**Kick-off: gesture-controlled toy humanoid robot**

A toy brand that sells online wants a small humanoid robot for children from six. Its customers judge it from a video, so it must do what the video shows: glide, turn, visibly step with its legs, react to a hand moved in front of it, speak and light its eyes. Head, arms and fingers must take different poses and keep them while it moves.

Plan for 100,000 a year. It will retail near 39 euros, so the ex-works cost must stay below 9 euros, tooling apart.

Targets:

- With the arms lowered it fits a display box of 300 mm high, 190 mm wide and 130 mm deep inside, at any point of its step.
- Mass at most 400 g.
- At least 0.15 m/s on smooth hard floors.
- One hour of play per charge at 2 W on average, moving half of the time.
- Each hand holds a 15 g accessory with the arm straight out.
- A child may tug a hand sideways with 20 N.
- It still works after five drops from 0.85 m onto a hard floor, out of its box. Parcels are thrown, and broken limbs are the brand's main reason for returns.
- EN 71-1 and EN 62115. Nothing small may come off in a child's fingers.

It must work with two things that the brand already ships: a 38 kHz infrared remote, and a 5 V USB charging lead with a 2.5 x 0.7 mm barrel plug.

The brand repairs some returns itself, so battery and electronics must be reachable with a screwdriver. It also wants crisp colour accents, in white, pink and silver.

Layout, processes and suppliers are open.

# The design

**Stepping on a 9 euro budget**

The first question is how many motors I can afford. A true biped needs at least three driven joints in each leg, and sensors to balance. Six small servos at an assumed 1.50 euros each use up the whole 9 euros. One motor on fixed legs is cheapest, but it cannot steer well or step. I choose two brushed motors, one in each foot, driving hidden wheels. Run together they glide, run apart they turn, and run alternately they push one foot past the other.

The legs then only have to follow. With plain hinges the body would topple about the hips, so each leg is a parallelogram: a 49 mm thigh, and a 49 mm link on pins 11 mm behind hip and knee. The torso keeps the angle of the shins. Inside the pelvis a 3 mm steel rod on an acetal hub pivots about an upright axis, and its ends enter the two thighs. When one thigh swings forward, the other must swing back.

The box sets the stride. A foot is 90 mm long, and 15 degrees of thigh either way adds 2 x 49 x sin 15 = 25 mm, so 115 mm in all. At 25 degrees it would be 131 mm and miss the box.

The price of this leg is play. Two moulded journals with 0.15 mm and two link eyes with 0.08 mm add up to 0.46 mm on an 11 mm lever, 10.6 mm at full stride, or 2.5 degrees of pitch at worst. I run the link's eyes on steel because moulded pins would add more.

**The drive in the foot**

I estimate 350 g, with the centre of mass 109 mm up. Starting at 2 m/s² takes 0.35 x 2 = 0.7 N, and drag at a tenth of the weight 0.34 N, so about 1 N.

A 130-frame motor gives 9,000 rpm under load. Two reductions of 8:32 and 10:32 make 12.8:1, which runs 22 mm wheels at 0.81 m/s and leaves 0.7 N for the whole robot: too fast and too weak. A third stage of 9:34 brings 48.4:1, 0.21 m/s and 15 mN m at each axle. The motors can then push with 2 x 15 / 11 = 2.7 N, more than the tyres can grip. A worm would save wheels, but it wastes about half of the power, and the battery has little to spare.

The motor lies lengthwise, since the foot is 90 mm long but only 49 mm wide. Its pinion drives a crown wheel, and two spur stages follow. The wheels sit near the heel and a free roller near the toe. At the bridge's limit of 0.55 A an axle gets 24 mN m. The tyres skid at about half of that, so a blocked robot spins its wheels and does not stall its motors.

The gears are moulded acetal, which runs dry on 2 mm steel shafts. One gearbox serves both feet, which saves a second set of moulds.

**Joints that stay where a child leaves them**

Motors in head and arms fail on cost again, so they are set by hand. A moulded friction fit would depend on hundredths of a millimetre. I squeeze a 1.5 mm O-ring by about 0.3 mm in each joint of neck, shoulder, elbow and wrist; an error of 0.05 mm changes that by a sixth. In a drop these joints can slip. The fingers turn with a spring pin that rubs in the hand.

An arm straight out needs 0.015 x 9.81 x 110 = 16 mN m for the accessory and about 15 for itself. I expect 60 from the shoulder's ring.

The tug decides the shoulder joint. With the arm against its 45 degree stop, 20 N at the knuckles works on a lever of about 103 mm. That is 2.1 N m, and up to 26 MPa in the cored 10 mm journal, against roughly 40 for ABS at yield. That sum leaves out the sharp corner where the journal meets its collar, which raises the stress.

The ankles need friction as well, because the body would otherwise fall over them. About 240 g stands above them, 17 mm ahead: 40 mN m. Braking at 2 m/s² adds 0.24 x 2 x 120 = 58. Four dry rings, squeezed by 0.4 mm, should hold 420 mN m when new and 170 in the worst worn case.

**Shells, colours and what a child can pull off**

At 100,000 a year every shell is injection moulded. Polystyrene is cheaper but too brittle for the drops, so I take ABS, mostly 1.5 mm thick. Limbs, head and torso are pairs of halves that meet on a flat parting, with draft on the main faces and bosses for one size of tapping screw, 2.3 x 8 mm. There are 48 of them, driven from behind or from hidden sides where possible.

The pink accents are separate mouldings, which give crisp edges without masking. Only the button and the wrist rings are painted, in silver. Caps, rings and trims are solvent-cemented so that they stay on. Closed covers over the hip, thigh and ankle screws would look cleaner, but a leg could then not be opened without breaking one. So the thigh trim has a 5 mm wide slot over each of its two screws, long enough to suit either leg, and the ankle screw's well stays open. The cost is that these screws show.

**Senses, battery and leads**

Two infrared emitters flank a receiver in the chest. Each stands in a black moulded tube that runs out through the shield, or their light would reach the receiver inside the chest. The remote's receiver looks out of the head's crest. The panes are polycarbonate.

Both motors at rated load take 2 x 0.35 x 3.7 = 2.6 W. Half of the time that is 1.3 W, which leaves 0.7 W for sound, lamps and control. A 0.6 Ah lithium polymer cell holds 2.2 Wh. The socket feeds the charger through a resettable fuse, a diode and a clamp, and the controller keeps the motors off meanwhile.

Two leads run from the main board through pelvis, thigh and shin to each motor. The head's four pass through its hollow neck. The arms have none, so the shoulders can turn without end.

**Putting it together**

Gearboxes close first, then the feet round them, then thighs and shins. Each motor's plug passes a window in the inner thigh before that half goes on. The pelvis closes round its rocker, and the legs slide on from the sides. The torso's back shell lies open while legs, head and arms are laid in and six plugs are pushed home. The front shell goes on last, with five screws from behind. The same five give access to the main board, and two more free the cell behind it.

For a motor, the torso is opened and the motor's plug pulled. The hip screw then frees the leg, three screws its inner shin, one the inner thigh and three the inner half of the foot. The drive lifts out whole, with its leads. To change the motor alone, two more screws come out and one wheel is pulled off its axle.

**Check against the memo**

- Box of 300 x 190 x 130 mm: met, 265 mm high at full stride and 267 as the legs pass each other, 165 wide with the arms slightly out, 115 deep at full stride.
- Mass: 350 g by estimate; to be weighed.
- Speed: met by calculation, 0.21 m/s at 9,000 rpm against 0.15.
- Play: 2.2 Wh / 2 W = 1.1 h with a new cell; to be tested, also with an aged one.
- Poses with 15 g: 31 mN m needed at the shoulder, 60 expected; to be tested, as are the fingers' grip and whether head, arms and fingers keep their poses on the move.
- Tug of 20 N: missed; the shoulder joint is not shown to stand it until its journal has a radius at the collar and the peak stress there is worked out; the pelvis does not stand it if the pull turns forward while a foot is held; elbow, wrist, stop faces and torso wall are to be tested.
- Drops, EN 71-1 and EN 62115: to be tested, once the pelvis is stronger.
- Remote and charging lead: a 38 kHz receiver and a matching socket are provided; to be tested with the brand's own.
- Gliding, turning, stepping: two separate drives and coupled legs are provided; to be tried on a smooth floor.
- Gestures, speech, eyes: provided; gesture range to be tested.
- Repair: met; a screwdriver reaches the cell, the boards and the drives in the feet, though a motor without its gearbox also needs a wheel pulled off.
- Colours: met, with white and pink as separate mouldings and silver on whole pieces.
- Cost: not costed; bought parts, moulding, paint and assembly must be added up against the 9 euros before release. Two motors, passive legs, hand-set joints, one gearbox for both feet and little paint serve it.

Weak spots remain. With a foot held fast, I estimate that 13 N at the shoulder forces the hip past its stop and starts to yield the pelvis; standing free, the robot tips long before. But a child can hold the foot and pull with 20 N, and a hard landing gives more still, so before release the pelvis must become at least twice as strong at that stop, since 20 / 13 = 1.54 times would leave nothing for an error in my 13 N; how its cheeks, its hip journals and the slots for the rocker's rod are to carry that, and what the drops need beyond it, has to be worked out. The model still has the weaker pelvis. The gearbox clears the floor by only 1.2 mm, so carpets and door sills are out. The body rocks back above 9.81 x 24.5 / 109 = 2.2 m/s², less than the tyres can give, so the controller must ramp its starts at 1 m/s², half of what the drive allows for. Moves are timed without encoders, and will drift.

design.py (build123d, millimetres) builds the pieces and their assembly, and ends with product, the parts list, where each made piece names the folder of its shop programs. Its other words: bodies: what moves as one, the first standing still; joins: how the copies of a body hold; joints: a tree, each at 0 in the pose drawn; stops: copies that meet at the end of a range; loops: pins that close a linkage; couples: gears, screws, belts and cables; followers: pushed along until they touch; rolls: how it runs on the floor; cables: drawn only; order: each copy with the way it comes from, and how far; show: about six seconds of the product at work; along: threaded on before the wire is fixed; yearly: how many are made in a year; spec: the ratings, loads, sizes and flows of such a product; drives: what moves each axis. Part 1 of 4:

FILE: design.py
"""Gesture-controlled toy humanoid robot: moulded shells, a geared motor in each foot, passive legs, arms and head set by hand."""
import math
from bisect import bisect
from functools import cache
from itertools import accumulate

from build123d import *


# The robot faces -y and its left is +x. Every half shell is drawn on its parting plane (XY) and leaves its mould along Z.
# Head, torso, shoulder and upper arm are drawn with X outward, Y up and Z forward; pelvis, leg, forearm and hand with X backward, Y up and Z to the left.

WALL = 1.5
RIB = 1.1
DRAFT = 1.0
CORE_DRAFT = 0.7                # bosses, bores and deep flat faces
SHUT_OFF = 3.5                  # the edges of openings, where the mould's halves shut on each other
PLAY = 0.2                      # running clearance a side between mouldings
CLOSE, EYE_PLAY = 0.15, 0.08    # on the diameter, in the leg's parallelogram: moulded journals, and acetal eyes on steel pins
LEAD_IN = 0.4
SEAM = 0.1                      # round a cover in its recess
SLIP = 0.06                     # a peg under its hole, in which it is cemented or only locates
PEG_D, PEG_POST = 2.4, 3

# Tapping screw 2.3 x 8, its boss and its well
SCREW_D, SCREW_LENGTH, SCREW_HEAD = 2.3, 8, 4.4
PILOT_D, PILOT_DEPTH, CLEAR_D = 1.9, 7, 2.6
BOSS_D, WELL_D, TUBE_D, WELL_FLOOR, SPIGOT = 4.6, 5, 7.2, 1.8, 0.8
JOURNAL_BORE = TUBE_D + 2 * PLAY
RING_CORD, RING_GAP = 1.5, 1.2  # friction rings are O-rings, squeezed by a fifth; dry at the ankles, greased elsewhere
RING_BORE, SWING_RING_BORE, NECK_RING_BORE = 7, 10, 13
RING_RAMP, FLANGE_CONE = (0.5, 1.5), 0.6   # lead-ins where a shell wedges past a ring, and where the ring is stretched over its flange
LEAD_D, LEAD_GRIP = 0.8, 0.75   # 28 AWG leads, and the gap between two ribs that hold them

# Skeleton
BODY_Y = 1.5                    # parting of head and torso
HEAD_Z = 239
SHOULDER = (29.5, 201.5)        # x and z of the shoulder seat
SHOULDER_TILT = 10
SPREAD_AT = 15                  # from the seat to the spread pivot
UPPER_ARM, FOREARM, PALM = 32.5, 33, 26.5
LEG_X = 28
HIP_Y, HIP_Z = -1.5, 135
THIGH = 49
LINK_PIN = (11, 0)              # the link's eyes lie this far behind hip and knee
ANKLE = (17, 29)                # behind the knee, and above the floor

# Ranges, from the lowered arm and the upright leg
STRIDE, ANKLE_RANGE, NECK_RANGE, WRIST_RANGE = 15, 15, 30, 90
SPREAD_RANGE, ELBOW_RANGE = 45, 80   # the shoulders swing all round, since no lead enters the arms
FINGER_OPEN, FINGER_RANGE = 30, 60
KNEE_Z = HIP_Z - THIGH * math.cos(math.radians(STRIDE))

NECK_POSE = -6
ARM_POSE = {1: dict(swing=-4, spread=9.5, elbow=0, wrist=0, fingers=30), -1: dict(swing=19, spread=11, elbow=20, wrist=0, fingers=40)}

# Rows of a shell: station, the two edges on the parting, the heights of its two halves, fullness of the section.
# Head
HEAD_RADII = [(0, 21.3), (8, 20.3), (15, 17.6), (21.5, 13)]
EAR_RADII = [(21.5, 13), (24.8, 12.2), (27, 10.8), (27.8, 9.4)]
EAR_D, EAR_SLOT = 16.4, (22.4, 25.2, 5.3)
CREST_ROWS = [(255, -10.5, 10.5, 10.5, 13, 3), (260, -8.8, 8.8, 9.3, 11, 3), (263, -7.4, 7.4, 7, 8.6, 3), (264.5, -5.6, 5.6, 4.4, 5.5, 2.6), (265, -2.4, 2.4, 1.5, 1.5, 2.2)]
HEAD_WINDOW = [(-1.9, 260.6, 0.8), (1.9, 260.6, 0.8), (3.5, 263.3, 0.5), (-3.5, 263.3, 0.5)]
HEAD_WINDOW_SEAT = 4.2
FACE = (20.2, 15.6, 2.35)       # half width, half height, fullness
FACE_SEAT, BEAD_WIDTH, BEAD_HIGH = 12, 1.7, 0.45
EYE_X, EYE_D, EYE_SEAT = 9.6, 8, 16.6
MOUTH_Y = 227.5
HEAD_SCREWS = [(s * 8, HEAD_Z + t * 11.5) for s in (-1, 1) for t in (-1, 1)]
FACE_SCREWS = [(0, HEAD_Z - 3.8), (0, HEAD_Z + 3.8)]
RECEIVER = (5, 6.95, 2.8)       # the body of the 38 kHz receiver, in Vishay's Minicast case
RECEIVER_LENS, RECEIVER_PITCH, RECEIVER_LEG, RECEIVER_SLOT = 2, 2.54, 3, 1.2   # its lens's radius, its three legs, and their slot between the head's halves
RECEIVER_Y, HEAD_GRIP_Y = 256.3, 224.2
NECK_D, NECK_JOURNAL, NECK_BORE, NECK_FLANGE, NECK_TAB = 16, 13, 10, 18, (12, 4)
COLLAR_Y, NECK_SEAT_Y = 216.4, 213.5
NECK_STOP = (8.6, 2)            # how far out along a tab its stop rib begins, and the rib's thickness

# Torso
TORSO_ROWS = [(144.5, -14.5, 14.5, 21.5, 20.5, 3), (148, -23.5, 23.5, 23, 22, 2.8), (151.5, -28.3, 28.3, 24, 22.8, 2.7), (155.5, -28.5, 28.5, 24.3, 22.5, 2.7), (159.5, -27.2, 27.2, 25, 22.5, 2.7),
              (169, -29.3, 29.3, 26.6, 24, 2.7), (179, -32, 32, 27.4, 25.5, 2.8), (189, -33.5, 33.5, 27.3, 26, 2.9), (198, -33.5, 33.5, 26.3, 25, 2.9), (206, -32.5, 32.5, 24, 22.5, 2.9),
              (211, -31, 31, 19.8, 19, 2.8), (214.2, -29, 29, 13, 13, 2.7), (215.4, -22, 22, 6.5, 6.5, 2.6), (215.8, -12, 12, 1.5, 1.5, 2.4)]
WAIST_Y, TORSO_TOP = 145.5, 215.45
ARMPIT = (32.5, 183)            # a small flat under each arm, which takes the gate
SEAT_WALL = 2.4
YOKE = [(18.5, 210, 19.6, 2.6), (13.8, 212.4, 15.5, 1.3)]                   # its two steps: half width, height of the tread, reach of the riser, corner radius
HIP_ARCH = [(15.7, WAIST_Y, 0.8), (18.3, 149.8, 4), (25, 150.8, 12), (36, 151)]
SHIELD = [(0, 208), (11, 207.5), (19.6, 203.6), (23.6, 194), (23, 182), (19.3, 170), (13.8, 160.5), (7.5, 155.3), (0, 154.5)]
SHIELD_SEAT = 19
BUTTON_Y, BUTTON_D, WINDOW_Y, WINDOW_D, WINDOW_PITCH, SOCKET_Y = 196, 11.4, 179, 8, 10.6, 165
LENS_SEAT, LENS_PLAY = 23.8, 0.15
BUTTON_GAP, BUTTON_KEY = 0.3, 1.8                                           # free travel before it meets the switch, and the key that keeps it upright
BAFFLE_BORE, BAFFLE_WALL, PANE_D, PANE_SEAT = 8.8, 1.2, 6, 5.2              # the black tubes round the emitters and the receiver, and the panes in their mouths
CHARGE_LAMP = (5.8, SOCKET_Y + 1.5)                                         # a red lamp beside the socket, which glows through the shield
SOCKET, SWITCH = (7, 7, 5), (6, 6, 4.3)                                     # upright socket for a 2.5 mm barrel plug, and tact switch
CHEST_SCREWS = [(-11.5, 189), (11.5, 189), (-8.5, 167)]
TORSO_SCREWS = [(0, 153.5), (-26, 181), (26, 181), (-17, 208), (17, 208)]
SPEAKER_Y, SPEAKER_D, SPEAKER_SEAT, SPEAKER_HIGH = 194.5, 28, 18.5, 4.5
CLAMP_SCREWS = [(-17, 198), (17, 198)]
PAD_FREE, PAD_GAP = 2, 1.4      # foam pads on cell and speaker are squeezed by 30%
CLAMP_SEAT = SPEAKER_SEAT - SPEAKER_HIGH - PAD_GAP
CELL, CELL_Y, CELL_SEAT = (42, 26, 7), 171, 13.4
BOARD_THICK, MAIN_SEAT, MAIN_SCREWS = 1.6, 5, [(-18.5, 188), (18.5, 188)]
PELVIS_NECK = (-8, 16, 9)       # its front, rear and half width

# Shoulder and arm
CAP_ROWS = [(0.5, -13, 13.5, 14, 14, 2.5), (3, -13.8, 15, 15.2, 15.2, 2.6), (6, -13.6, 15.3, 15.6, 15.6, 2.6), (13, -15.2, 15, 16.5, 16.5, 2.6), (19, -15.8, 13.8, 16, 16, 2.6),
            (23.5, -14.5, 11.5, 14.2, 14.2, 2.6), (26.3, -11.5, 8, 11.6, 11.6, 2.6), (27.8, -7.5, 3, 8.8, 8.8, 2.6)]
CAP_PEGS, CAP_PEG_D, CAP_SLOT = [(3.7, 7.5), (3.7, -7.5)], 3, 7
CAP_WALL, CAP_SUNK = 1.9, 0.7
CAP_PANEL, CAP_OVAL = [(7.3, 18), (7.3, -4.8, 4), (20.6, -4.2, 5), (20.6, 18)], (13.8, 3.2, 6)   # the sunk panel; the place and half axes of the oval on its top
SWING_FLANGE, SWING_COLLAR = 13.6, 14.4
TONGUE_HALF = 3                 # the shoulder joint's blade
BALL_R, BALL_HIGH = 10.3, 8.6
UPPER_ARM_ROWS = [(-25, -9.2, 9.2, 9.8, 9.8, 3.6), (-20, -9.6, 9.6, 10.4, 10.4, 3.6), (-14, -9.8, 9.8, 10.6, 10.6, 3.6), (-10, -9.2, 9.2, 10, 10, 3.6)]
BLOCK_TOP, UPPER_ARM_SCREW = -11.6, (0.5, -18.5)
BARREL_R, BARREL_HALF, EAR_R, ELBOW_STOP = 8.4, 6.3, 8.8, 47
FOREARM_ROWS = [(-34, -8.6, 8.6, 7.6, 7.6, 2.7), (-29, -9.8, 9.8, 8.7, 8.7, 2.7), (-22, -10.3, 10.3, 9.05, 9.05, 2.9), (-12, -10.1, 10.5, 9.2, 9, 3.6), (-3, -9.7, 10.4, 8.9, 8.8, 5), (12, -9.3, 10.2, 8.6, 8.6, 5.4)]
EAR_HIGH, FOREARM_SCREW = 9.2, (0, -18.3)
OVAL, OVAL_Y, OVAL_SEAT = (4.5, 7.5, 2), -18.3, 8.4
CUFF_ROWS = [(-33, -10.2, 10.2, 9.1, 9.1, 2.6), (-30.3, -12, 12, 10.8, 10.8, 2.6), (-26.1, -11.4, 11.4, 10.3, 10.3, 2.7)]
CUFF_PEGS = [(0, -28.8)]
WRIST_FLANGE, WRIST_LUG = 10.4, (6.6, 2.4, 3)                               # the stop lug's radius, half width and height
HAND_ROWS = [(-30.4, -9.8, 9.8, 2.2, 2.2, 5), (-26.5, -10.4, 10.4, 6.2, 6.2, 5), (-21, -11, 11, 9.6, 9.6, 5), (-14.5, -11.5, 11.5, 11.3, 11.3, 4.5), (-8, -11.6, 11.6, 10.8, 10.8, 4.5), (-3, -11, 11, 8.8, 8.8, 4.5), (0.5, -10, 10, 6.4, 6.4, 4.5)]
HEEL_OF_HAND, KNUCKLE_R, KNUCKLE_HALF, FINGER_LENGTH, FINGER_HALF, FINGER_PITCH = (-8, -7.5), 2.2, 7.6, 18, 1.9, 5.2

# Pelvis and leg
PELVIS = [(-19, WAIST_Y - HIP_Z, 0), (-17.5, -14, 15), (21.5, -14, 17), (23.5, WAIST_Y - HIP_Z, 0)]
PELVIS_HALF, PELVIS_SCREWS = 15.4, [(-11.5, 3.6), (4.5, 7)]
LINK_HALF, EYE_R, LINK_SEAT = 2.5, 3.7, 18
ROD_D, LINK_ROD, CUFF_ROD, ROCKER_ROD = 3, 62, 16, 40                       # steel rods for the links' upper and lower eyes and for the rocker
ROCKER_DROP, ROCKER_ARM, ROCKER_HUB, ROCKER_PIVOT = 8.2, 17.6, 5.6, 3.6
ROCKER_HALF = ROD_D / 2
THIGH_ROWS = [(-53, -20, 8, 12.8, 12, 4.8), (-40, -20.3, 9.3, 13.2, 12, 4.4), (-28, -20.6, 12.3, 14, 12, 3.7), (-14, -20, 15.3, 14.6, 12, 3.2), (0, -17.8, 16, 14.4, 11.9, 3.1),
              (7, -15, 14, 13.2, 11.6, 3), (11.5, -11, 10.3, 11.2, 10.4, 2.8), (14.1, -6, 5.4, 7.5, 7.4, 2.5), (14.9, -2, 1.4, 2.2, 2.2, 2.2)]
THIGH_SCREW, THIGH_PEGS, KNEE_HALF = (-4.6, -13), [(-12, -36), (-9, 6.5)], 9.8
TRIM_X, TRIM_SEAT = -2.5, 12.8
TRIM = [(7, 6, 3), (7.3, -13.5, 14), (12, -22.5, 3), (7, -26.3, 3.5), (0, -22.6, 4), (-7, -26.3, 3.5), (-12, -22.5, 3), (-7.3, -13.5, 14), (-7, 6, 3)]
HOOK_X, HOOK_Y, HOOK_HALF, HOOK_DROP, HOOK_BARB = 6.65, -8, 1.6, 4.6, 0.6   # the trim's two snap hooks
SHIN_ROWS = [(28, -16.6, 25, 16.4, 16.4, 3.6), (36, -16, 26, 17.1, 16.9, 3.4), (44, -15.5, 26.5, 17.5, 16.8, 2.9), (53, -16, 26, 17.3, 16.2, 2.6), (63, -17.5, 22.8, 16, 15, 2.7),
             (72, -19.2, 17.3, 14.3, 13.8, 3.1), (79.5, -20.6, 13, 13.4, 13.2, 3.9), (83, -21.8, 12, 13.8, 13.5, 4.3), (88, -20.8, 11, 13.2, 13, 4.5)]
SHIN_FOOT, SHIN_TOP, SHIN_SCREW, SHIN_PEG = 31.5, 86, (-10, 42.8), (19, 51)
HUB_R, KNEE_FACE, ANKLE_FACE, KNEE_RING, ANKLE_RING, RING_SUNK = 10.5, 15.3, 21, (16.4, 10.6), (18.4, 12.4), 0.9
CALF_CUFF = [(8.4, 92, 0), (8.4, 75, 0), (14.6, 75, 0.5), (17.8, 83, 14), (17.6, 92, 0.8)]
PETALS = [((-1, 59), (-14, 65), 5), ((0, 47), (-13.5, 46.5), 3.6), ((5.5, 53), (6.5, 69), 3), ((9, 43), (17, 59), 3.4)]   # tip, far end, half width
HUMP_R, HUMP_HALF = 10.45, 14.4
ANKLE_D, ANKLE_MEET = 7.4, 3    # the ankle's axle, and where its screw joins the shin's halves
ANKLE_RECESS = (13.2, 1)        # the shallow dish round the ankle screw's open well
ANKLE_LUG = (5.6, 7.6, 22)      # the stop lug's two radii and half angle
ANKLE_RING_ROOM = 11.4          # the ribs stand back from the squeezed friction ring
ANKLE_GAP = 1.1                 # the ankle's rings carry the body, and are squeezed by a quarter
HUMP_STRUTS = (30, 150)         # ribs beside the ankle's axle that butt between the foot's halves and back the friction rings
# Foot: height, toe, heel, and the half widths at ball, arch and heel
WELT_ROWS = [(0.8, -45.5, 39.5, 22, 19.6, 21.6), (3.4, -47.8, 40.8, 23.6, 21.1, 22.9), (7, -49, 41, 24.3, 21.8, 23.2), (12, -48.7, 40.4, 24, 21.7, 22.6), (17.5, -47.8, 39.2, 23.2, 21.3, 21.7)]
VAMP_ROWS = [(19, -46.2, 38.7, 21.8, 21, 21.3), (23, -45.4, 37.4, 21.2, 20.5, 20.5), (27.5, -43, 34, 19.8, 19.3, 18.8), (30.2, -38.8, 27.5, 16.8, 16.2, 14.8), (31.3, -31, 15, 10, 9.4, 8), (31.7, -24, 4, 3, 2.8, 2.5)]
SOLE_Y, INSTEP_Y, FOOT_SCREWS, ARCH_SCREW, DRIVE_PEG = 1.5, 31.4, [(-42.4, 12.4), (31.5, 24)], (-3.5, 9.5), (-27, 12.5)
HEEL_SEAM, SOLE_SEAM_Y = [(21.5, 4.2), (24.5, 11.5), (30.5, 17.5), (42, 20.5)], 4.2
FOOT_GRIP = (-23, 23.5)         # ribs that hold the motor's leads
FOOT_LEAD_Y = 21.9              # behind the ribs the leads lie side by side on the motor's cradle, below the swing of the shin's rim

# Drive: 8:32, 9:34 and 10:32 at module 0.5 give 48.4:1; 9,000 rpm turn the 22 mm wheels for 0.21 m/s
MODULE, SHIFT, BACKLASH, SHAFT_D = 0.5, 0.3, 0.1, 2
MOTOR_TEETH, CROWN_TEETH, CROWN_PINION, IDLER_TEETH, IDLER_PINION, OUTPUT_TEETH = 8, 32, 9, 34, 10, 32
WHEEL_D, RIM_D, WHEEL_WIDE, ROLLER_D, MOTOR_Y = 22, 18, 4.6, 8, 12.5
AXLE = (24.5, WHEEL_D / 2)
IDLER = (AXLE[0] - math.sqrt((MODULE * (IDLER_PINION + OUTPUT_TEETH) / 2) ** 2 - (MOTOR_Y - AXLE[1]) ** 2), MOTOR_Y)
CROWN = (IDLER[0] - MODULE * (CROWN_PINION + IDLER_TEETH) / 2, MOTOR_Y)
MOTOR_FACE = CROWN[0] - 12.8
MOTOR = (20, 15, 25)            # 130 frame
ROLLER = (-40.6, ROLLER_D / 2)
GEAR_ROOM, CASE_WALL, CASE_FACE, GEARBOX_SCREWS = 5, 1.3, 7.4, [(-5.5, 22), (23.5, 23.7)]
GEAR_SHAFT, SHAFT_FLOOR, THRUST_FACE = 14, 6.7, 4.6                         # the shafts are pressed to the floors of the case's bosses, on whose ends the gears run
ROLLER_HALF, ROLLER_AXLE, ROLLER_FLOOR = 3, 11, 5.4
DRIVE_AXLE, WHEEL_FACE, GEAR_KNURL = 22, CASE_FACE + PLAY, 2.2              # the wheels bottom on the axle's ends; the gear slips over their knurls to its own, larger one


def sin(degrees):
    return math.sin(math.radians(degrees))


def cos(degrees):
    return math.cos(math.radians(degrees))


def tan(degrees):
    return math.tan(math.radians(degrees))


def polar(r, degrees, about=(0, 0)):
    return about[0] + r * cos(degrees), about[1] + r * sin(degrees)


def even(rows, step):
    """Rows at even steps, on curves that pass through the given ones and never overshoot them."""
    steps = [math.hypot(b[0] - a[0], max(abs(v - u) for u, v in zip(a[1:], b[1:]))) for a, b in zip(rows, rows[1:])]
    rates = [[(v - u) / h for u, v in zip(a, b)] for a, b, h in zip(rows, rows[1:], steps)]
    slopes = [rates[0], *([2 * p * q / (p + q) if p * q > 0 else 0 for p, q in zip(a, b)] for a, b in zip(rates, rates[1:])), rates[-1]]
    out, count = [], max(round(sum(steps) / step), 5)
    for i in range(count):
        s, k = i * sum(steps) / (count - 1), 0
        while k < len(steps) - 1 and s > steps[k]:
            s, k = s - steps[k], k + 1
        t, h = s / steps[k], steps[k]
        out.append([(1 + 2 * t) * (1 - t) ** 2 * a + t * (1 - t) ** 2 * h * p + t * t * (3 - 2 * t) * b + t * t * (t - 1) * h * q for a, b, p, q in zip(rows[k], rows[k + 1], slopes[k], slopes[k + 1])])
    return out


def inset_rows(rows, by, ways):
    """Rows moved in square to the skin. ways: for each size after the station, the way that is outward."""
    out = []
    for k, row in enumerate(rows):
        a, b = rows[max(k - 1, 0)], rows[min(k + 1, len(rows) - 1)]
        slopes = [way * (b[i] - a[i]) / (b[0] - a[0]) for i, way in enumerate(ways, 1)]
        mean = sum(slopes) / len(slopes)
        shift = by * mean / math.hypot(1, mean)
        out.append((row[0] + shift, *(v + way * (s * shift - by * math.hypot(1, s)) for v, way, s in zip(row[1:], ways, slopes)), *row[len(ways) + 1:]))
    return out


def bow(y, fine, count=12):
    """The closed section at y whose curved side follows the dense points (x, z), from the parting back to it."""
    fine = [Vector(x, y, z) for x, z in fine]
    run = [0, *accumulate((b - a).length for a, b in zip(fine, fine[1:]))]
    spots = [(bisect(run, s := run[-1] * k / count) - 1, s) for k in range(1, count)]
    points = [fine[0], *(fine[i] + (fine[i + 1] - fine[i]) * ((s - run[i]) / (run[i + 1] - run[i])) for i, s in spots), fine[-1]]
    ways = [Vector(-tan(3 * DRAFT), 0, way).normalized() * (run[-1] / count) for way in (1, -1)]
    return Wire([Edge.make_spline(points, ways, parameters=list(range(count + 1)), scale=False), Edge.make_line(fine[-1], fine[0])])


def arch(y, x0, x1, high, n):
    """A section that rises from the parting with draft; n = 2 is an ellipse, 4 nearly square."""
    fine = []
    for k in range(181):
        rise = sin(k) ** (2 / n) if 0 < k < 180 else 0
        half = (x1 - x0) / 2 - tan(2 * DRAFT) * high * rise
        fine.append(((x0 + x1) / 2 + half * math.copysign(abs(cos(k)) ** (2 / n), cos(k)), high * rise))
    return bow(y, fine)


def skin(rows, half=1, inset=0, step=4):
    """Half of a sculpted body, lofted along Y and standing on the parting. half: 1 takes the first height of each row, -1 the second."""
    rows = inset_rows([(*r[:3], r[3 if half > 0 else 4], r[5]) for r in rows], inset, (-1, 1, 1))
    return Solid.make_loft([arch(*row) for row in even(rows, step)])


def plan(y, toe, heel, ball, waist, back):
    """The plan of half a foot at one height."""
    length = heel - toe
    fine = [(heel - 0.27 * length * (1 - abs(cos(k)) ** 0.68), back * sin(k) ** 0.68) for k in range(0, 91, 2)]
    for x0, x1, h0, h1 in ((0.27, 0.48, back, waist), (0.48, 0.72, waist, ball)):
        fine += [(heel - length * (x0 + (x1 - x0) * k / 20), h0 + (h1 - h0) * (1 - cos(9 * k)) / 2) for k in range(1, 20)]
    fine += [(toe + 0.28 * length * (1 - abs(cos(k)) ** 0.8), ball * sin(k) ** 0.8) for k in range(90, -1, -2)]
    return bow(y, fine, 18)


def outline(points):
    """A closed outline through corners (x, y) or (x, y, radius)."""
    marks = []
    for k, p in enumerate(points):
        before, here, after = (Vector(*q[:2]) for q in (points[k - 1], p, points[(k + 1) % len(points)]))
        r, a, b = p[2] if len(p) > 2 else 0, (before - here).normalized(), (after - here).normalized()
        half = a.get_angle(b) / 2
        marks.append((here + a * (r / tan(half)), here + (a + b).normalized() * (r / sin(half) - r), here + b * (r / tan(half))) if r else (here,))
    edges = []
    for mark, following in zip(marks, marks[1:] + marks[:1]):
        edges += [Edge.make_three_point_arc(*mark)] if len(mark) > 1 else []
        edges.append(Edge.make_line(mark[-1], following[0]))
    return Wire(edges)


def curve(points):
    """A smooth closed outline through points."""
    return Wire([Edge.make_spline([Vector(*p) for p in points], periodic=True)])


def grown(points, by):
    """The points of an outline, moved outward by a distance."""
    turn = math.copysign(1, sum(a[0] * b[1] - a[1] * b[0] for a, b in zip(points, points[1:] + points[:1])))
    out = []
    for k, p in enumerate(points):
        before, here, after = (Vector(*q[:2]) for q in (points[k - 1], p, points[(k + 1) % len(points)]))
        a, b = (here - before).normalized(), (after - here).normalized()
        n, m = Vector(a.Y, -a.X) * turn, Vector(b.Y, -b.X) * turn
        q = here + (n + m) * (by / (1 + n.dot(m)))
        convex = math.copysign(1, a.cross(b).Z * turn)
        out.append((q.X, q.Y, max(p[2] + by * convex, 0.15)) if len(p) > 2 and p[2] else (q.X, q.Y))
    return out


def rect(x0, x1, y0, y1, r=0):
    return [(x0, y0, r), (x1, y0, r), (x1, y1, r), (x0, y1, r)]


def sector(at, inner, outer, half):
    """A part of a ring, half degrees to each side of +Y."""
    arc = lambda r: [polar(r, 90 - half, at), (*polar(r / cos(half), 90, at), 0.9 * r), polar(r, 90 + half, at)]
    return arc(inner) + arc(outer)[::-1]


def oval(a, b, n, at=(0, 0)):
    """Points round an oval of half axes a and b and fullness n."""
    return [polar((abs(cos(k) / a) ** n + abs(sin(k) / b) ** n) ** (-1 / n), k, at) for k in range(0, 360, 18)]


def moved(points, x=0, y=0, angle=0):
    """Points turned about the origin, then shifted."""
    return [(x + p[0] * cos(angle) - p[1] * sin(angle), y + p[0] * sin(angle) + p[1] * cos(angle), *p[2:]) for p in points]


def tiers(points, levels, line=outline, ruled=True):
    """A body through an outline at levels (z, how far it is moved in there)."""
    return Solid.make_loft([Pos(0, 0, z) * line(grown(points, -by)) for z, by in levels], ruled=ruled)


def mesa(points, z0, z1, draft=DRAFT, line=outline):
    """An outline raised from z0 to z1, narrowing by its draft; with a negative draft it widens."""
    if not draft:
        return Solid.extrude(Face(Pos(0, 0, z0) * line(points)), (0, 0, z1 - z0))
    return tiers(points, [(z0, 0), (z1, abs(z1 - z0) * tan(draft))], line)


def rib(points, z0, z1):
    """A rib with its edge at z0 that thickens toward its root at z1."""
    return mesa(points, z0, z1, -CORE_DRAFT)


def across(points, x0, x1):
    """A prism along X from its profile (y, z)."""
    return Solid.extrude(Plane.YZ.offset(x0) * Face(outline(points)), (x1 - x0, 0, 0))


def upright(points, y0, y1):
    """A prism along Y from its profile (x, z)."""
    return Solid.extrude(Plane.XZ.offset(-y0) * Face(outline(points)), (0, y1 - y0, 0))


def turned(profile, at=(0, 0)):
    """A body of revolution about Z at a place, from its profile (radius, z)."""
    return Solid.revolve(Pos(*at) * (Plane.XZ * Face(outline(profile))), 360, Axis((*at, 0), (0, 0, 1)))


def lying(profile, along, arc=180):
    """A body of revolution about X or Y from its profile (station, radius); 180 degrees of it stand on the parting."""
    if along == "X":
        return Solid.revolve(Face(outline(profile)), arc, Axis.X)
    return Solid.revolve(Face(outline([(r, s) for s, r in profile])), arc, Axis((0, 0, 0), (0, -1, 0)))


def seat(d, s0, s1, along):
    """Half of a bore that lies in the parting."""
    return lying([(s0, 0), (s0, d / 2), (s1, d / 2), (s1, 0)], along)


def ring_seat(journal, face, far, along):
    """Half of the bore for a flanged peg, from the wall's inner face to far. Its rim and its edges on the parting are bevelled, to wedge past the friction ring."""
    r, way, (deep, high) = journal / 2 + PLAY, math.copysign(1, far - face), RING_RAMP
    before, reach = face - way * 0.3, r + RING_CORD + 0.4
    bore = lying([(before, 0), (before, r + 0.5), (face + way * LEAD_IN, r), (far, r), (far, 0)], along)
    ramp = [(before, 0), (face + way * deep, 0), (before, high * (deep + 0.3) / deep)]
    return bore.fuse((upright if along == "X" else across)(ramp, -reach, reach))


def mouth(at, d, z, way, size=LEAD_IN):
    """The lead-in of a hole that begins at z and runs the given way."""
    return turned([(0, z - way * 0.1), (d / 2 + size + 0.1, z - way * 0.1), (d / 2 - 0.1, z + way * (size + 0.1)), (0, z + way * (size + 0.1))], at)


def seam(points, width=0.8):
    """The outline of a narrow groove along a line of points."""
    spots = [Vector(*p) for p in points]
    ways = [(spots[min(k + 1, len(spots) - 1)] - spots[max(k - 1, 0)]).normalized() for k in range(len(spots))]
    sides = [[(p.X - s * w.Y * width / 2, p.Y + s * w.X * width / 2) for p, w in zip(spots, ways)] for s in (1, -1)]
    return sides[0] + sides[1][::-1]


def post(at, d, z0, z1, draft=CORE_DRAFT):
    """A round post, d across at z0, that narrows toward z1; with a negative draft it widens."""
    return turned([(0, z0), (d / 2, z0), (d / 2 - abs(z1 - z0) * tan(draft), z1), (0, z1)], at)


def peg(at, d, z0, z1, draft=0):
    """A peg from its root at z0, with a lead-in at z1; a short one in a close hole has no draft."""
    lead, tip = math.copysign(0.3, z1 - z0), d / 2 - abs(z1 - z0) * tan(draft)
    return turned([(0, z0), (d / 2, z0), (tip, z1 - lead), (tip - 0.3, z1), (0, z1)], at)


def hoop(at, outer, inner, z0, z1, draft=CORE_DRAFT):
    """A ring with its edge at z0 that thickens toward its root at z1."""
    more = abs(z1 - z0) * tan(draft)
    return turned([(inner / 2, z0), (outer / 2, z0), (outer / 2 + more, z1), (inner / 2 - more, z1)], at)


def flipped(shape):
    """The same on the other side of the parting."""
    return shape.mirror(Plane.XY)


def shrunk(shape, about, factor):
    """A body scaled about a point of the parting: the floor of a shallow relief."""
    return shape.transform_geometry(Matrix([[factor, 0, 0, about[0] * (1 - factor)], [0, factor, 0, about[1] * (1 - factor)], [0, 0, factor, 0]]))


def clipped(shape, *others):
    """What a shape has in common with the others."""
    for other in others:
        shape = Compound(shape.intersect(other).solids())
    return shape


# A screw joins two halves where they meet: the boss of one enters the spigot of the other's tube. meet is measured into each half.
def boss(at, meet, root=32):
    return post(at, BOSS_D, meet, root, -CORE_DRAFT)


def pilot(at, meet, depth=PILOT_DEPTH, way=1):
    return turned([(0, meet), (SCREW_D / 2, meet), (PILOT_D / 2, meet + way * 0.3), (PILOT_D / 2 - depth * tan(CORE_DRAFT), meet + way * depth), (0, meet + way * depth)], at)


def peg_hole(at, depth, d=PEG_D, mouth=0):
    """Straight where its peg sits, and cored on with draft."""
    return turned([(0, mouth), (d / 2, mouth), (d / 2, mouth + 2.8), (d / 2 - depth * tan(DRAFT), mouth + depth), (0, mouth + depth)], at)


def tube(at, meet, root=32, draft=CORE_DRAFT):
    return post(at, TUBE_D, meet - SPIGOT, root, -draft)


def well(at, meet, mouth=32):
    floor, cup = meet + WELL_FLOOR, BOSS_D / 2 + 0.1
    return turned([(0, meet - SPIGOT), (cup + 0.1, meet - SPIGOT), (cup, meet), (CLEAR_D / 2, meet), (CLEAR_D / 2, floor), (WELL_D / 2, floor), (WELL_D / 2 + (mouth - floor) * tan(CORE_DRAFT), mouth), (0, mouth)], at)


def past_parting(features):
    """What bosses and pins have beyond the parting, where they reach into the other half."""
    return [s for f in features if f.bounding_box().min.Z < -0.01 for s in f.split(Plane.XY, Keep.BOTTOM).solids()]


def mirrored(part):
    with BuildPart() as other:
        add(mirror(part, Plane.XY, mode=Mode.PRIVATE))
    return other.part


# ---------------------------------------------------------------- Head
FACE_LINE = oval(*FACE, (0, HEAD_Z))
EYES = [(s * EYE_X, HEAD_Z) for s in (-1, 1)]
NECK_FLANGE_Y = (NECK_SEAT_Y - RING_GAP - WALL, NECK_SEAT_Y - RING_GAP)


def head_skin(inset=0):
    """Half of the head with its ears, turned about the ear axis."""
    crown = [(x, r - inset * (1 + 0.2 * (x / HEAD_RADII[-1][0]) ** 2)) for x, r in HEAD_RADII]
    ear = [crown[-1], *((x - inset * k / 3, r - inset * (1.2 - 0.3 * k)) for k, (x, r) in enumerate(EAR_RADII) if k)]
    end, rim = ear[-1]
    edges = [Edge.make_spline([Vector(-x, r) for x, r in crown[:0:-1]] + [Vector(x, r) for x, r in crown]), Edge.make_line((-end - 0.1, 0), (end + 0.1, 0))]
    for s in (1, -1):
        edges += [Edge.make_spline([Vector(s * x, r) for x, r in ear]), Edge.make_line((s * end, rim), (s * (end + 0.1), 0))]
    return Pos(0, HEAD_Z) * Solid.revolve(Face(Wire(edges)), 180, Axis.X)


def head_body(half, inset=0):
    return head_skin(inset).fuse(skin(CREST_ROWS, half, inset, 2))


def neck():
    """The hollow neck: a shoulder on the torso's collar, the journal, and the flange with its two stop tabs."""
    low, high = NECK_FLANGE_Y
    profile = [(low, 0), (low + 0.1, NECK_FLANGE / 2 - FLANGE_CONE), (low + FLANGE_CONE, NECK_FLANGE / 2), (high - 0.05, NECK_FLANGE / 2), (high, NECK_JOURNAL / 2), (COLLAR_Y, NECK_JOURNAL / 2), (COLLAR_Y + 0.05, NECK_D / 2), (221, NECK_D / 2), (221, 0)]
    return [lying(profile, "Y"), mesa(rect(-NECK_TAB[0], NECK_TAB[0], low + 0.15, high - 0.1, 0.4), 0, NECK_TAB[1], CORE_DRAFT)]


def head_notches():
    return [seat(NECK_BORE, 208, 223, "Y"), *(Pos(0, HEAD_Z) * seat(EAR_D + 2 * SEAM, s * 24.9, s * 30, "X") for s in (-1, 1))]


def head_ribs():
    """Ribs behind the ear inserts' flanges, the cheeks and the ledge of the receiver's Minicast case, and the grip on the harness above the neck"""
    ears = [rib(rect(*sorted((s * 23.9, s * 25)), *sorted((HEAD_Z + t * 7, HEAD_Z + t * 14))), 0, 14) for s in (-1, 1) for t in (-1, 1)]
    low, half = RECEIVER_Y - 0.15, RECEIVER[0] / 2 + 0.25
    cheeks = [rib(rect(*sorted((s * half, s * (half + RIB))), low + 0.3, low + RECEIVER[1] / 2), 0, 20) for s in (-1, 1)]
    ledge = rib(rect(-half - 0.5, half + 0.5, low - 0.9, low + 0.5), RECEIVER_SLOT / 2, 20).cut(mesa(rect(-half, half, low, 266), 0, RECEIVER[2] / 2 + SEAM, CORE_DRAFT))
    grip = rib(rect(-3.4, 3.4, HEAD_GRIP_Y - RIB / 2, HEAD_GRIP_Y + RIB / 2), LEAD_GRIP / 2, 20)
    return [*ears, grip, *cheeks, ledge]


def face_recess():
    return mesa(grown(FACE_LINE, SEAM), FACE_SEAT, 24, -DRAFT, curve)


@cache
def make_head_front():
    inside = [mesa(grown(FACE_LINE, 4), FACE_SEAT - WALL, 24, 0, curve), *head_ribs(), *(boss(at, 0, 12) for at in HEAD_SCREWS)]
    with BuildPart() as part:
        add([head_body(1), *neck()])
        add(head_body(1, WALL).cut(*inside), mode=Mode.SUBTRACT)
        add([face_recess(), *head_notches(), *(pilot(at, 0, FACE_SEAT - WALL) for at in HEAD_SCREWS)], mode=Mode.SUBTRACT)
        with BuildSketch(Plane.XY.offset(FACE_SEAT - WALL)):
            with Locations(*EYES):
                Circle(EYE_D / 2 + 1 + SEAM)
            with Locations(*FACE_SCREWS):
                Circle(CLEAR_D / 2)
        extrude(amount=WALL, mode=Mode.SUBTRACT)
        add(head_openings(), mode=Mode.SUBTRACT)
    return part.part


def head_openings():
    """The window in the crest and the slot in front of each ear."""
    x0, x1, half = EAR_SLOT
    return [mesa(HEAD_WINDOW, 2.5, 12, 0), *(mesa(rect(*sorted((s * x0, s * x1)), HEAD_Z - half, HEAD_Z + half, 1.3), 6, 15, 0) for s in (-1, 1))]


@cache
def make_head_back():
    inside = [*head_ribs(), *(tube(at, 0) for at in HEAD_SCREWS)]
    with BuildPart() as part:
        add([head_body(-1), *neck()])
        add(head_body(-1, WALL).cut(*inside), mode=Mode.SUBTRACT)
        add(past_parting(inside))
        add([*head_notches(), *(well(at, 0) for at in HEAD_SCREWS)], mode=Mode.SUBTRACT)
    return mirrored(part.part)


def face_room(inset):
    return clipped(head_skin(inset), mesa(grown(FACE_LINE, -inset * 0.9), FACE_SEAT, 24, DRAFT, curve))


def eye_socket(at):
    """The opening for a lens, dished toward the face."""
    r = EYE_D / 2 + SEAM
    return turned([(0, EYE_SEAT), (r, EYE_SEAT), (r + 0.05, EYE_SEAT + 2), (r + 2.6, EYE_SEAT + 6), (0, EYE_SEAT + 6)], at)


@cache
def make_face_plate():
    inside = [*(boss(at, FACE_SEAT) for at in FACE_SCREWS), *(post(at, EYE_D + 3.8, EYE_SEAT, 24, -DRAFT) for at in EYES)]
    with BuildPart() as part:
        add(clipped(head_skin(-BEAD_HIGH), mesa(FACE_LINE, FACE_SEAT, 24, DRAFT, curve)))
        add(mesa(grown(FACE_LINE, -BEAD_WIDTH), FACE_SEAT + 1, 24, 0, curve).cut(head_skin()), mode=Mode.SUBTRACT)
        add(face_room(WALL).cut(*inside), mode=Mode.SUBTRACT)
        add([*(pilot(at, FACE_SEAT, 6) for at in FACE_SCREWS), *(eye_socket(at) for at in EYES)], mode=Mode.SUBTRACT)
        add([post(at, EYE_D + 2, FACE_SEAT, EYE_SEAT) for at in EYES], mode=Mode.SUBTRACT)
        add(mesa([(-1, MOUTH_Y - 0.7, 0.7), (1, MOUTH_Y - 0.7, 0.7), (2.4, MOUTH_Y + 0.7, 0.3), (-2.4, MOUTH_Y + 0.7, 0.3)], 14, 22, 0), mode=Mode.SUBTRACT)
    return part.part


@cache
def make_eye_lens():
    """A domed cup whose skirt stands on the eye board, round its lamp."""
    r, shoulder = EYE_D / 2, EYE_SEAT - FACE_SEAT + WALL - LENS_PLAY
    with BuildPart() as part:
        add(turned([(r - 0.2, 0), (r + 0.9, 0), (r + 0.8, shoulder), (r, shoulder), (r - 0.05, shoulder + 2, 0.6), (2, shoulder + 2.7, 7), (0, shoulder + 2.7), (0, shoulder + 1.5), (r - 1.2, shoulder + 1.1), (r - 1.1, shoulder - 1.1), (r - 0.3, shoulder - 1.2)]))
    return part.part


@cache
def make_ear_insert():
    """A domed disc with a flange, and a lug that shows in the slot in front of the ear. Z runs outward from the flange's back."""
    r, back = EAR_D / 2, EAR_SLOT[1] - SEAM
    with BuildPart() as part:
        add(turned([(r - 1.3, 0), (r + 0.9, 0), (r + 0.85, 1.1), (r, 1.1), (r - 0.05, 2), (3.5, 2.9, 18), (0, 2.9), (0, 1.6), (3.3, 1.6, 16), (r - 1.35, 0.95)]))
        half, thick = EAR_SLOT[2] - SEAM, back - EAR_SLOT[0] - SEAM
        add(clipped(upright(rect(-half, half, -thick, 0, 1.1), r + 1.1, 13), post((0, 0), 24, -3, 1, 0)))
        add(mesa(rect(-2.5, 2.5, r - 1, r + 1.4), 0, -thick / 2, 0))
    return part.part


@cache
def make_head_window():
    with BuildPart() as part:
        add(clipped(skin(CREST_ROWS, 1, 0.1, 2), mesa(grown(HEAD_WINDOW, -SLIP / 2), HEAD_WINDOW_SEAT, 12, 0)))
    return part.part


# ---------------------------------------------------------------- Torso
SHIELD_LINE = SHIELD + [(-x, y) for x, y in SHIELD[-2:0:-1]]
WINDOWS = [(k * WINDOW_PITCH, WINDOW_Y) for k in (-1, 0, 1)]
FLOOR_BACK = SHIELD_SEAT - WALL


def on_shoulder(shape, side):
    """A shape drawn about the left shoulder's axis, placed at either shoulder of a torso shell."""
    shape = Pos(*SHOULDER) * Rot(0, 0, SHOULDER_TILT) * shape
    return shape if side > 0 else shape.mirror(Plane.YZ)


@cache
def torso_skin(half, inset=0):
    return skin(TORSO_ROWS, half, inset)


def torso_body(half, inset=0):
    """The skin, cut flat at the waist, the top and the two shoulder seats, and arched over the thighs; its room ends under the neck's seat."""
    top, side = TORSO_TOP - (TORSO_TOP - NECK_SEAT_Y) * inset / WALL, SHOULDER[0] - inset * SEAT_WALL / WALL / cos(SHOULDER_TILT)
    left = grown([(0, WAIST_Y), *HIP_ARCH, (0, top)], -inset)[1:4] + [(side - (y - SHOULDER[1]) * tan(SHOULDER_TILT), y) for y in (HIP_ARCH[-1][1] + inset, top)]
    flats = mesa(rect(-ARMPIT[0], ARMPIT[0], WAIST_Y - 5, TORSO_TOP + 5), 0, 32)
    return clipped(torso_skin(half, inset), mesa(left + [(-x, *more) for x, *more in left[::-1]], 0, 32, CORE_DRAFT), flats)


def collar():
    return lying([(214.4, 0), (214.4, 11), (COLLAR_Y - 0.4, 10.2), (COLLAR_Y - 0.05, 9.3), (COLLAR_Y, 6), (COLLAR_Y, 0)], "Y")


def torso_notches(half):
    """Bores for neck and shoulders, and the opening for the pelvis's neck."""
    front, rear, wide = PELVIS_NECK
    deep = (BODY_Y - HIP_Y - front if half > 0 else rear + HIP_Y - BODY_Y) + SEAM
    return [ring_seat(NECK_JOURNAL, NECK_SEAT_Y, 219, "Y"), *(on_shoulder(ring_seat(SWING_RING_BORE, -SEAT_WALL, 2, "X"), s) for s in (-1, 1)),
            upright([(-wide - 0.9, 0), (wide + 0.9, 0), (wide + SEAM, deep), (-wide - SEAM, deep)], WAIST_Y - 1, WAIST_Y + 3)]


def torso_relief(half):
    """A crease along each flank, the crease of the belt below it, and the two steps of the yoke beside the neck."""
    flank = [[(s * 36, 173), (s * 22.5, 160.5), (s * 22.5, 159.4), (s * 36, 170.6)] for s in (-1, 1)]
    flank.append([(-36, 166), (-18, 152.7, 20), (0, 151.2, 60), (18, 152.7, 20), (36, 166), (36, 163.6), (18.2, 151.6, 21), (0, 150.1, 60), (-18.2, 151.6, 21), (-36, 163.6)])
    top = COLLAR_Y
    yoke = [mesa([(x, top), (x, y, r), (-x, y, r), (-x, top)], 9.5, 30, 0).cut(upright(rect(1.2 - x, x - 1.2, 0, z, r + 0.8), y - 1, top + 1)) for x, y, z, r in YOKE if half > 0]
    creases = [mesa(line, 0, 30, 0) for line in flank] + yoke
    return Compound(creases).cut(shrunk(torso_skin(half), (0, WINDOW_Y), 0.984))


def shield_recess():
    return mesa(grown(SHIELD_LINE, SEAM), SHIELD_SEAT, 30, -DRAFT, curve)


def torso_stops():
    """Ribs in the front shell, on whose slanted ends the flanks of the neck's tabs land flat"""
    (along, thick), (reach, flank), low = NECK_STOP, NECK_TAB, NECK_FLANGE_Y[0] - 0.5
    x, _ = moved([(along, flank)], angle=NECK_RANGE)[0]
    tabs = lambda s: upright(moved(rect(-reach, reach, -flank, flank), angle=s * NECK_RANGE), low - 1, COLLAR_Y)
    return [rib(rect(*sorted((s * x, s * (x + thick))), low, 215), flank + 1, 26).cut(tabs(s)) for s in (-1, 1)]


@cache
def make_torso_front():
    inside = [mesa(grown(SHIELD_LINE, SEAM + WALL), FLOOR_BACK, 30, -DRAFT, curve), *torso_stops(), *(boss(at, torso_meet(at)) for at in TORSO_SCREWS)]
    with BuildPart() as part:
        add(torso_body(1))
        add(torso_relief(1), mode=Mode.SUBTRACT)
        add(collar())
        add(torso_body(1, WALL).cut(*inside), mode=Mode.SUBTRACT)
        add(shield_recess(), mode=Mode.SUBTRACT)
        for notch in torso_notches(1):
            add(notch, mode=Mode.SUBTRACT)
        add([pilot(at, torso_meet(at), FLOOR_BACK - torso_meet(at)) for at in TORSO_SCREWS], mode=Mode.SUBTRACT)
        with BuildSketch(Plane.XY.offset(FLOOR_BACK)):
            with Locations((0, WINDOW_Y)):
                SlotCenterToCenter(2 * WINDOW_PITCH, BAFFLE_BORE + 2 * BAFFLE_WALL + 0.3)
            with Locations((0, BUTTON_Y), (0, SOCKET_Y)):
                RectangleRounded(9.4, 9.4, 1)
            with Locations(CHARGE_LAMP):
                RectangleRounded(4, 4.6, 0.8)
            with Locations((0, SENSOR_Y + CHEST_PADS[0][1])):
                SlotCenterToCenter(2 * CHEST_PADS[-1][0], 3)
            with Locations(*CHEST_SCREWS):
                Circle(CLEAR_D / 2)
        extrude(amount=WALL, mode=Mode.SUBTRACT)
    return part.part


def torso_meet(at):
    """How far into the front shell a screw's boss begins."""
    return 9 if at[0] == 0 else 6


def speaker_holes():
    return [post(polar(r, a, (0, SPEAKER_Y)), 1.6, 19, 28, 0) for r, count in ((0, 1), (4.2, 6), (8.4, 12)) for a in range(0, 360, 360 // count)]

@cache
def make_torso_back():
    wide, high = CELL[0] / 2 + 0.3, CELL[1] / 2 + 0.3
    cradle = [rib(rect(s * 12 - RIB / 2, s * 12 + RIB / 2, CELL_Y - high - 1.6, CELL_Y + high + 1.6), MAIN_SEAT, 26).cut(mesa(rect(-30, 30, CELL_Y - high, CELL_Y + high), 0, CELL_SEAT, CORE_DRAFT)) for s in (-1, 1)]
    cradle += [rib(rect(*sorted((s * wide, s * 32)), CELL_Y - 4 - RIB / 2, CELL_Y - 4 + RIB / 2), MAIN_SEAT + 1.6, 26) for s in (-1, 1)]
    ring = turned([(SPEAKER_D / 2 + 0.2, SPEAKER_SEAT - 2), (SPEAKER_D / 2 + 1.3, SPEAKER_SEAT - 2), (SPEAKER_D / 2 + 1.6, 27), (SPEAKER_D / 2 - 1.15, 27), (SPEAKER_D / 2 - 0.9, SPEAKER_SEAT), (SPEAKER_D / 2 + 0.15, SPEAKER_SEAT)], (0, SPEAKER_Y))
    posts = [(at, MAIN_SEAT) for at in MAIN_SCREWS] + [(at, CLAMP_SEAT) for at in CLAMP_SCREWS]
    webs = [rib(moved(rect(*sorted((0, math.copysign(9, x))), -1, 1), x, y), 0, 26) for x, y in TORSO_SCREWS[1:3]]
    inside = [*cradle, ring, *webs, *(boss(*p) for p in posts), *(tube(at, -torso_meet(at), draft=1.2) for at in TORSO_SCREWS)]
    with BuildPart() as part:
        add(torso_body(-1))
        add(torso_relief(-1), mode=Mode.SUBTRACT)
        add(collar())
        add(torso_body(-1, WALL).cut(*inside), mode=Mode.SUBTRACT)
        add(past_parting(inside))
        add([*torso_notches(-1), *speaker_holes(), *(pilot(at, meet, 21.5 - meet) for at, meet in posts), *(well(at, -torso_meet(at)) for at in TORSO_SCREWS)], mode=Mode.SUBTRACT)
    return mirrored(part.part)


def shield_room(inset):
    return clipped(torso_skin(1, inset), mesa(grown(SHIELD_LINE, -inset * 0.9), SHIELD_SEAT, 30, DRAFT, curve))


@cache
def make_chest_shield():
    inside = [*(boss(at, SHIELD_SEAT) for at in CHEST_SCREWS), mesa(rect(-WINDOW_PITCH - 5.3, WINDOW_PITCH + 5.3, WINDOW_Y - 5.3, WINDOW_Y + 5.3, 5.2), LENS_SEAT, 30, -DRAFT),
              post((0, BUTTON_Y), BUTTON_D + 2.8, LENS_SEAT, 30, -DRAFT), post((0, SOCKET_Y), 8, FLOOR_BACK + SOCKET[2] + SEAM, 30, -DRAFT)]
    fork, rim = BUTTON_KEY / 2 + PLAY, BUTTON_Y - BUTTON_D / 2
    inside += [rib(rect(*sorted((s * fork, s * (fork + RIB))), rim - 2.8, rim - 1.2), LENS_SEAT - 2, 30) for s in (-1, 1)]
    panel = [(-13.5, 171, 2.5), (-6, 158.3, 5), (6, 158.3, 5), (13.5, 171, 2.5)]
    with BuildPart() as part:
        add(clipped(torso_skin(1, -BEAD_HIGH), mesa(SHIELD_LINE, SHIELD_SEAT, 30, DRAFT, curve)))
        add(mesa(grown(SHIELD_LINE, -BEAD_WIDTH), SHIELD_SEAT + 1, 30, 0, curve).cut(torso_skin(1)), mode=Mode.SUBTRACT)
        add(mesa(panel, SHIELD_SEAT + 1, 30, 0).cut(torso_skin(1, 0.45)), mode=Mode.SUBTRACT)
        add(shield_room(WALL).cut(*inside), mode=Mode.SUBTRACT)
        add([*(pilot(at, SHIELD_SEAT, 5.6) for at in CHEST_SCREWS), *shield_openings()], mode=Mode.SUBTRACT)
    return part.part


def shield_openings(more=0):
    holes = [*((at, WINDOW_D + 2 * SEAM, LENS_SEAT) for at in WINDOWS), ((0, BUTTON_Y), BUTTON_D + 2 * PLAY, LENS_SEAT), ((0, SOCKET_Y), 5.4, FLOOR_BACK + SOCKET[2] + SEAM)]
    return [post(at, d + more, floor, 30, -DRAFT) for at, d, floor in holes]


@cache
def make_power_button():
    """Z runs from the back of the flange."""
    r, stem = BUTTON_D / 2, FLOOR_BACK + SWITCH[2] + BUTTON_GAP - (LENS_SEAT - 1.1)
    with BuildPart() as part:
        add(turned([(0, stem), (1.3, stem), (1.4, 3.5), (r - 1.3, 3.5), (r - 1.2, 0), (r + 0.9, 0), (r + 0.85, 1.05), (r, 1.05), (r - 0.07, 5, 0.7), (0, 5.2)]))
        add(mesa(rect(-BUTTON_KEY / 2, BUTTON_KEY / 2, -r - 2.6, -r), 0, 1, 0))
        with BuildSketch(Plane.XY.offset(4.75)):
            Circle(3.6)
            Circle(2.7, mode=Mode.SUBTRACT)
            with Locations((0, 3)):
                Rectangle(3, 3, mode=Mode.SUBTRACT)
            with Locations((0, 2)):
                SlotOverall(4.4, 0.9, rotation=90)
        extrude(amount=1, mode=Mode.SUBTRACT)
    return part.part


@cache
def make_chest_window():
    """A domed pane, cemented into its tube from behind. Z runs from the face of its flange."""
    r = (PANE_D - SLIP) / 2
    with BuildPart() as part:
        add(turned([(r - 1, -1), (r + 1, -1), (r + 0.95, 0), (r, 0), (r - 2.6 * tan(CORE_DRAFT), 2.6, 0.5), (1.4, 3.1, 5), (0, 3.1), (0, 2), (r - 1.05, 1.7)]))
    return part.part


BAFFLE_HIGH = LENS_SEAT - LENS_PLAY - FLOOR_BACK
SLEEVE_TOPS = (8.8, 9.5, 8.8)   # level with the shield's skin


def baffle_tubes():
    """The room of an emitter or the receiver, and the seat of its pane."""
    r, pane = BAFFLE_BORE / 2, PANE_D / 2
    return [turned([(0, 0), (r, 0), (r - PANE_SEAT * tan(DRAFT), PANE_SEAT), (pane + 0.3, PANE_SEAT), (pane, PANE_SEAT + 0.3), (pane - (top - PANE_SEAT) * tan(CORE_DRAFT), top), (0, top)], (x, 0))
            for (x, _), top in zip(WINDOWS, SLEEVE_TOPS)]


@cache
def make_optical_baffle():
    """Three black tubes that run from the board out through the shield, so that no light passes from an emitter to the receiver inside the chest."""
    r = WINDOW_D / 2
    with BuildPart() as part:
        with BuildSketch() as tubes:
            with Locations(*((x, 0) for x, _ in WINDOWS)):
                Circle(BAFFLE_BORE / 2 + BAFFLE_WALL)
            fillet([corner for corner in tubes.vertices() if abs(corner.Y) > 1], 1.2)
        extrude(amount=BAFFLE_HIGH, taper=DRAFT)
        add([turned([(0, BAFFLE_HIGH), (r, BAFFLE_HIGH), (r - (top - BAFFLE_HIGH) * tan(DRAFT), top, 0.3), (0, top)], (x, 0)) for (x, _), top in zip(WINDOWS, SLEEVE_TOPS)])
        add(baffle_tubes(), mode=Mode.SUBTRACT)
    return part.part


@cache
def make_speaker_clamp():
    with BuildPart() as part:
        with BuildSketch():
            SlotCenterToCenter(2 * CLAMP_SCREWS[1][0], 6)
            with Locations(*((x, 0) for x, _ in CLAMP_SCREWS)):
                Circle(CLEAR_D / 2, mode=Mode.SUBTRACT)
        extrude(amount=WELL_FLOOR)
    return part.part


# ---------------------------------------------------------------- Shoulder: X runs out along the swing axis from the seat
BLADE_EDGE, BLADE_EYE = 4.6, 6.8
BLADE = [(0.6, -10.2, 0.5), (6.6, -10.2, 1.5), (6.4, -6.8, 2), (4.7, -BLADE_EDGE, 0.3), (SPREAD_AT, -BLADE_EDGE), (SPREAD_AT, BLADE_EDGE), (4.7, BLADE_EDGE, 0.3), (6.4, 6.8, 2), (6.6, 10.2, 1.5), (0.6, 10.2, 0.5)]


@cache
def make_shoulder_joint():
    """A flanged peg that turns all round, and a blade whose eye carries the upper arm"""
    flange, r, rim = -SEAT_WALL - RING_GAP, SWING_RING_BORE / 2, SWING_FLANGE / 2
    pockets = [rect(1.6, SPREAD_AT - BLADE_EYE + 1.4, -0.9, 0.9, 0.5), *(rect(flange + 0.1, -0.3, s * 2.1 - 0.7, s * 2.1 + 0.7, 0.4) for s in (-1, 1)), *(rect(1.9, 3.5, s * 3.7 - 0.8, s * 3.7 + 0.8, 0.4) for s in (-1, 1))]
    with BuildPart() as part:
        add(lying([(flange - WALL, 0), (flange - WALL + 0.07, rim - FLANGE_CONE), (flange - WALL + FLANGE_CONE, rim), (flange - 0.03, rim), (flange, r), (0, r), (0.04, SWING_COLLAR / 2), (1.4, SWING_COLLAR / 2), (1.5, 0)], "X", 360))
        with BuildSketch(Plane.XY.offset(-TONGUE_HALF)):
            add(Face(outline(BLADE)))
            with Locations((SPREAD_AT, 0)):
                Circle(BLADE_EYE)
                Circle(JOURNAL_BORE / 2, mode=Mode.SUBTRACT)
            with Locations(*CAP_PEGS):
                Circle(CAP_PEG_D / 2, mode=Mode.SUBTRACT)
        extrude(amount=2 * TONGUE_HALF)
        add([mesa(line, s * 1.1, s * 5.5, -DRAFT) for line in pockets for s in (-1, 1)], mode=Mode.SUBTRACT)
        add([mouth((SPREAD_AT, 0), JOURNAL_BORE, s * TONGUE_HALF, -s, 0.25) for s in (-1, 1)], mode=Mode.SUBTRACT)
    return part.part


@cache
def cap_skin(inset=0):
    return Rot(0, 0, -90) * skin(CAP_ROWS, 1, inset, 2.5)


def cap_line(inset=0):
    """The cap's outline: flat toward the torso, and clear of the upper arm through its spread."""
    reach = -BLOCK_TOP - 0.5 - inset
    corner = (SPREAD_AT + reach * tan(SPREAD_RANGE / 2), -reach, reach * 0.95)
    return [(0.8 + inset, 25), (0.8 + inset, -14.6 + inset, 0), (4.5, -14.6 + inset * 1.1, 1.5), (SPREAD_AT - 4.5 - inset * 0.3, -reach, 3), corner, (27.5 - inset, corner[1] + (27.5 - inset - corner[0]) * tan(SPREAD_RANGE), 3), (27.5 - inset, 25)]


def cap_body(inset=0):
    return clipped(cap_skin(inset * CAP_WALL / WALL), mesa(cap_line(inset), 0, 18, CORE_DRAFT))


def cap_notches():
    """The slot in which the upper arm swings, and the opening for the shoulder joint."""
    slot = across([(-20, 0), (-20, CAP_SLOT), (3, CAP_SLOT), (8.5, CAP_SLOT - 1.5, 6), (12.3, 2.5, 4), (12.5, 0)], 20, 32).fuse(across([(-20, 0), (-20, CAP_SLOT), (-5, CAP_SLOT), (-5, 0)], 8.5, 20))
    return [slot, across([(-10.4, 0), (-10.35, TONGUE_HALF), (10.35, TONGUE_HALF), (10.4, 0)], -1, 3.2).fuse(seat(SWING_COLLAR + 0.3, -1, 2.6, "X"))]


@cache
def make_shoulder_cap_A():
    """Cemented to the shoulder joint by its pegs, and to the other half along the whole seam."""
    inside = [post(at, CAP_PEG_D + 0.7, TONGUE_HALF, 18, -CORE_DRAFT) for at in CAP_PEGS]
    # The oval stands on the sunk panel, since a dimple across the parting would not leave the mould
    pad = Solid.extrude(Plane.XZ.offset(-8) * Face(curve(oval(*CAP_OVAL[1:], 2, (CAP_OVAL[0], -1)))), (0, 12, 0))
    with BuildPart() as part:
        add(cap_body())
        add(mesa(CAP_PANEL, 0, 18, -DRAFT).cut(cap_skin(CAP_SUNK)).cut(clipped(pad, cap_skin(CAP_SUNK / 2))), mode=Mode.SUBTRACT)
        add(cap_body(WALL).cut(*inside), mode=Mode.SUBTRACT)
        add(cap_notches(), mode=Mode.SUBTRACT)
        add([peg(at, CAP_PEG_D - SLIP, TONGUE_HALF, 0.05) for at in CAP_PEGS])
    return part.part


def make_shoulder_cap_B():
    return mirrored(make_shoulder_cap_A())


# ---------------------------------------------------------------- Upper arm: the origin is the spread pivot
def ball(inset=0):
    r, high = BALL_R - inset, BALL_HIGH - inset
    return turned([(0, 0), (r, 0), (r - 0.2, high, high - 1.4), (0, high)])


def upper_arm_body(inset=0):
    bottom, ear = -UPPER_ARM + EAR_R + 0.4 + inset, BARREL_HALF - inset
    block = mesa([(-12, bottom), (12, bottom), (12, BLOCK_TOP - inset), (-4.3 + inset * 0.3, BLOCK_TOP - inset, 3), (-12, BLOCK_TOP - 4.6 - inset * 1.15)], 0, 12)
    neck = mesa(rect(-3.5 + inset, 5.5 - inset, BLOCK_TOP - 3, -4), 0, CAP_SLOT - 1.2 - inset)
    reach, back = 13, inset / sin(ELBOW_STOP)
    wedge = across([(-UPPER_ARM + back, 0), (-UPPER_ARM + back + reach * cos(ELBOW_STOP), reach * sin(ELBOW_STOP)), (bottom + 1.5, reach * sin(ELBOW_STOP) - 0.01), (bottom + 1.5, 0)], -9, 9)
    barrel = Pos(0, -UPPER_ARM) * seat(2 * (BARREL_R - inset), -9, 9, "X")
    elbow = clipped(wedge.fuse(barrel), mesa(rect(-ear, ear, -50, -15), 0, 12, CORE_DRAFT))
    return clipped(skin(UPPER_ARM_ROWS, 1, inset), block).fuse(ball(inset), neck, elbow)


def blade_slot():
    """The slot in the ball; its ends meet the blade's edges at the two ends of the spread."""
    upper, lower = moved([(-13, BLADE_EDGE), (-6, BLADE_EDGE)], angle=-SPREAD_RANGE), [(-6, -BLADE_EDGE), (-13, -BLADE_EDGE)]
    return mesa([*upper, polar(BLADE_EYE, 180 - SPREAD_RANGE / 2), *lower, (-15, 6)], 0, TONGUE_HALF + PLAY, 0)


def upper_arm_notches():
    return [blade_slot(), Pos(0, -UPPER_ARM) * seat(JOURNAL_BORE, -9, 9, "X")]


@cache
def make_upper_arm_front_left():
    inside = [boss((0, 0), 0, 9), hoop((0, 0), 10.4, 7.8, TONGUE_HALF, 9), boss(UPPER_ARM_SCREW, 0, 12)]
    with BuildPart() as part:
        add(upper_arm_body())
        add(upper_arm_body(WALL).cut(*inside), mode=Mode.SUBTRACT)
        add([*upper_arm_notches(), pilot((0, 0), 0), pilot(UPPER_ARM_SCREW, 0)], mode=Mode.SUBTRACT)
    return part.part


@cache
def make_upper_arm_back_right():
    inside = [tube((0, 0), 0, 9), post((0, 0), 10.4, TONGUE_HALF + RING_GAP, 9, -CORE_DRAFT), tube(UPPER_ARM_SCREW, 0, 12)]
    with BuildPart() as part:
        add(upper_arm_body())
        add(upper_arm_body(WALL).cut(*inside), mode=Mode.SUBTRACT)
        add(past_parting(inside))
        add([*upper_arm_notches(), well((0, 0), 0), well(UPPER_ARM_SCREW, 0)], mode=Mode.SUBTRACT)
    return part.part


def make_upper_arm_front_right():
    return mirrored(make_upper_arm_front_left())


def make_upper_arm_back_left():
    return mirrored(make_upper_arm_back_right())
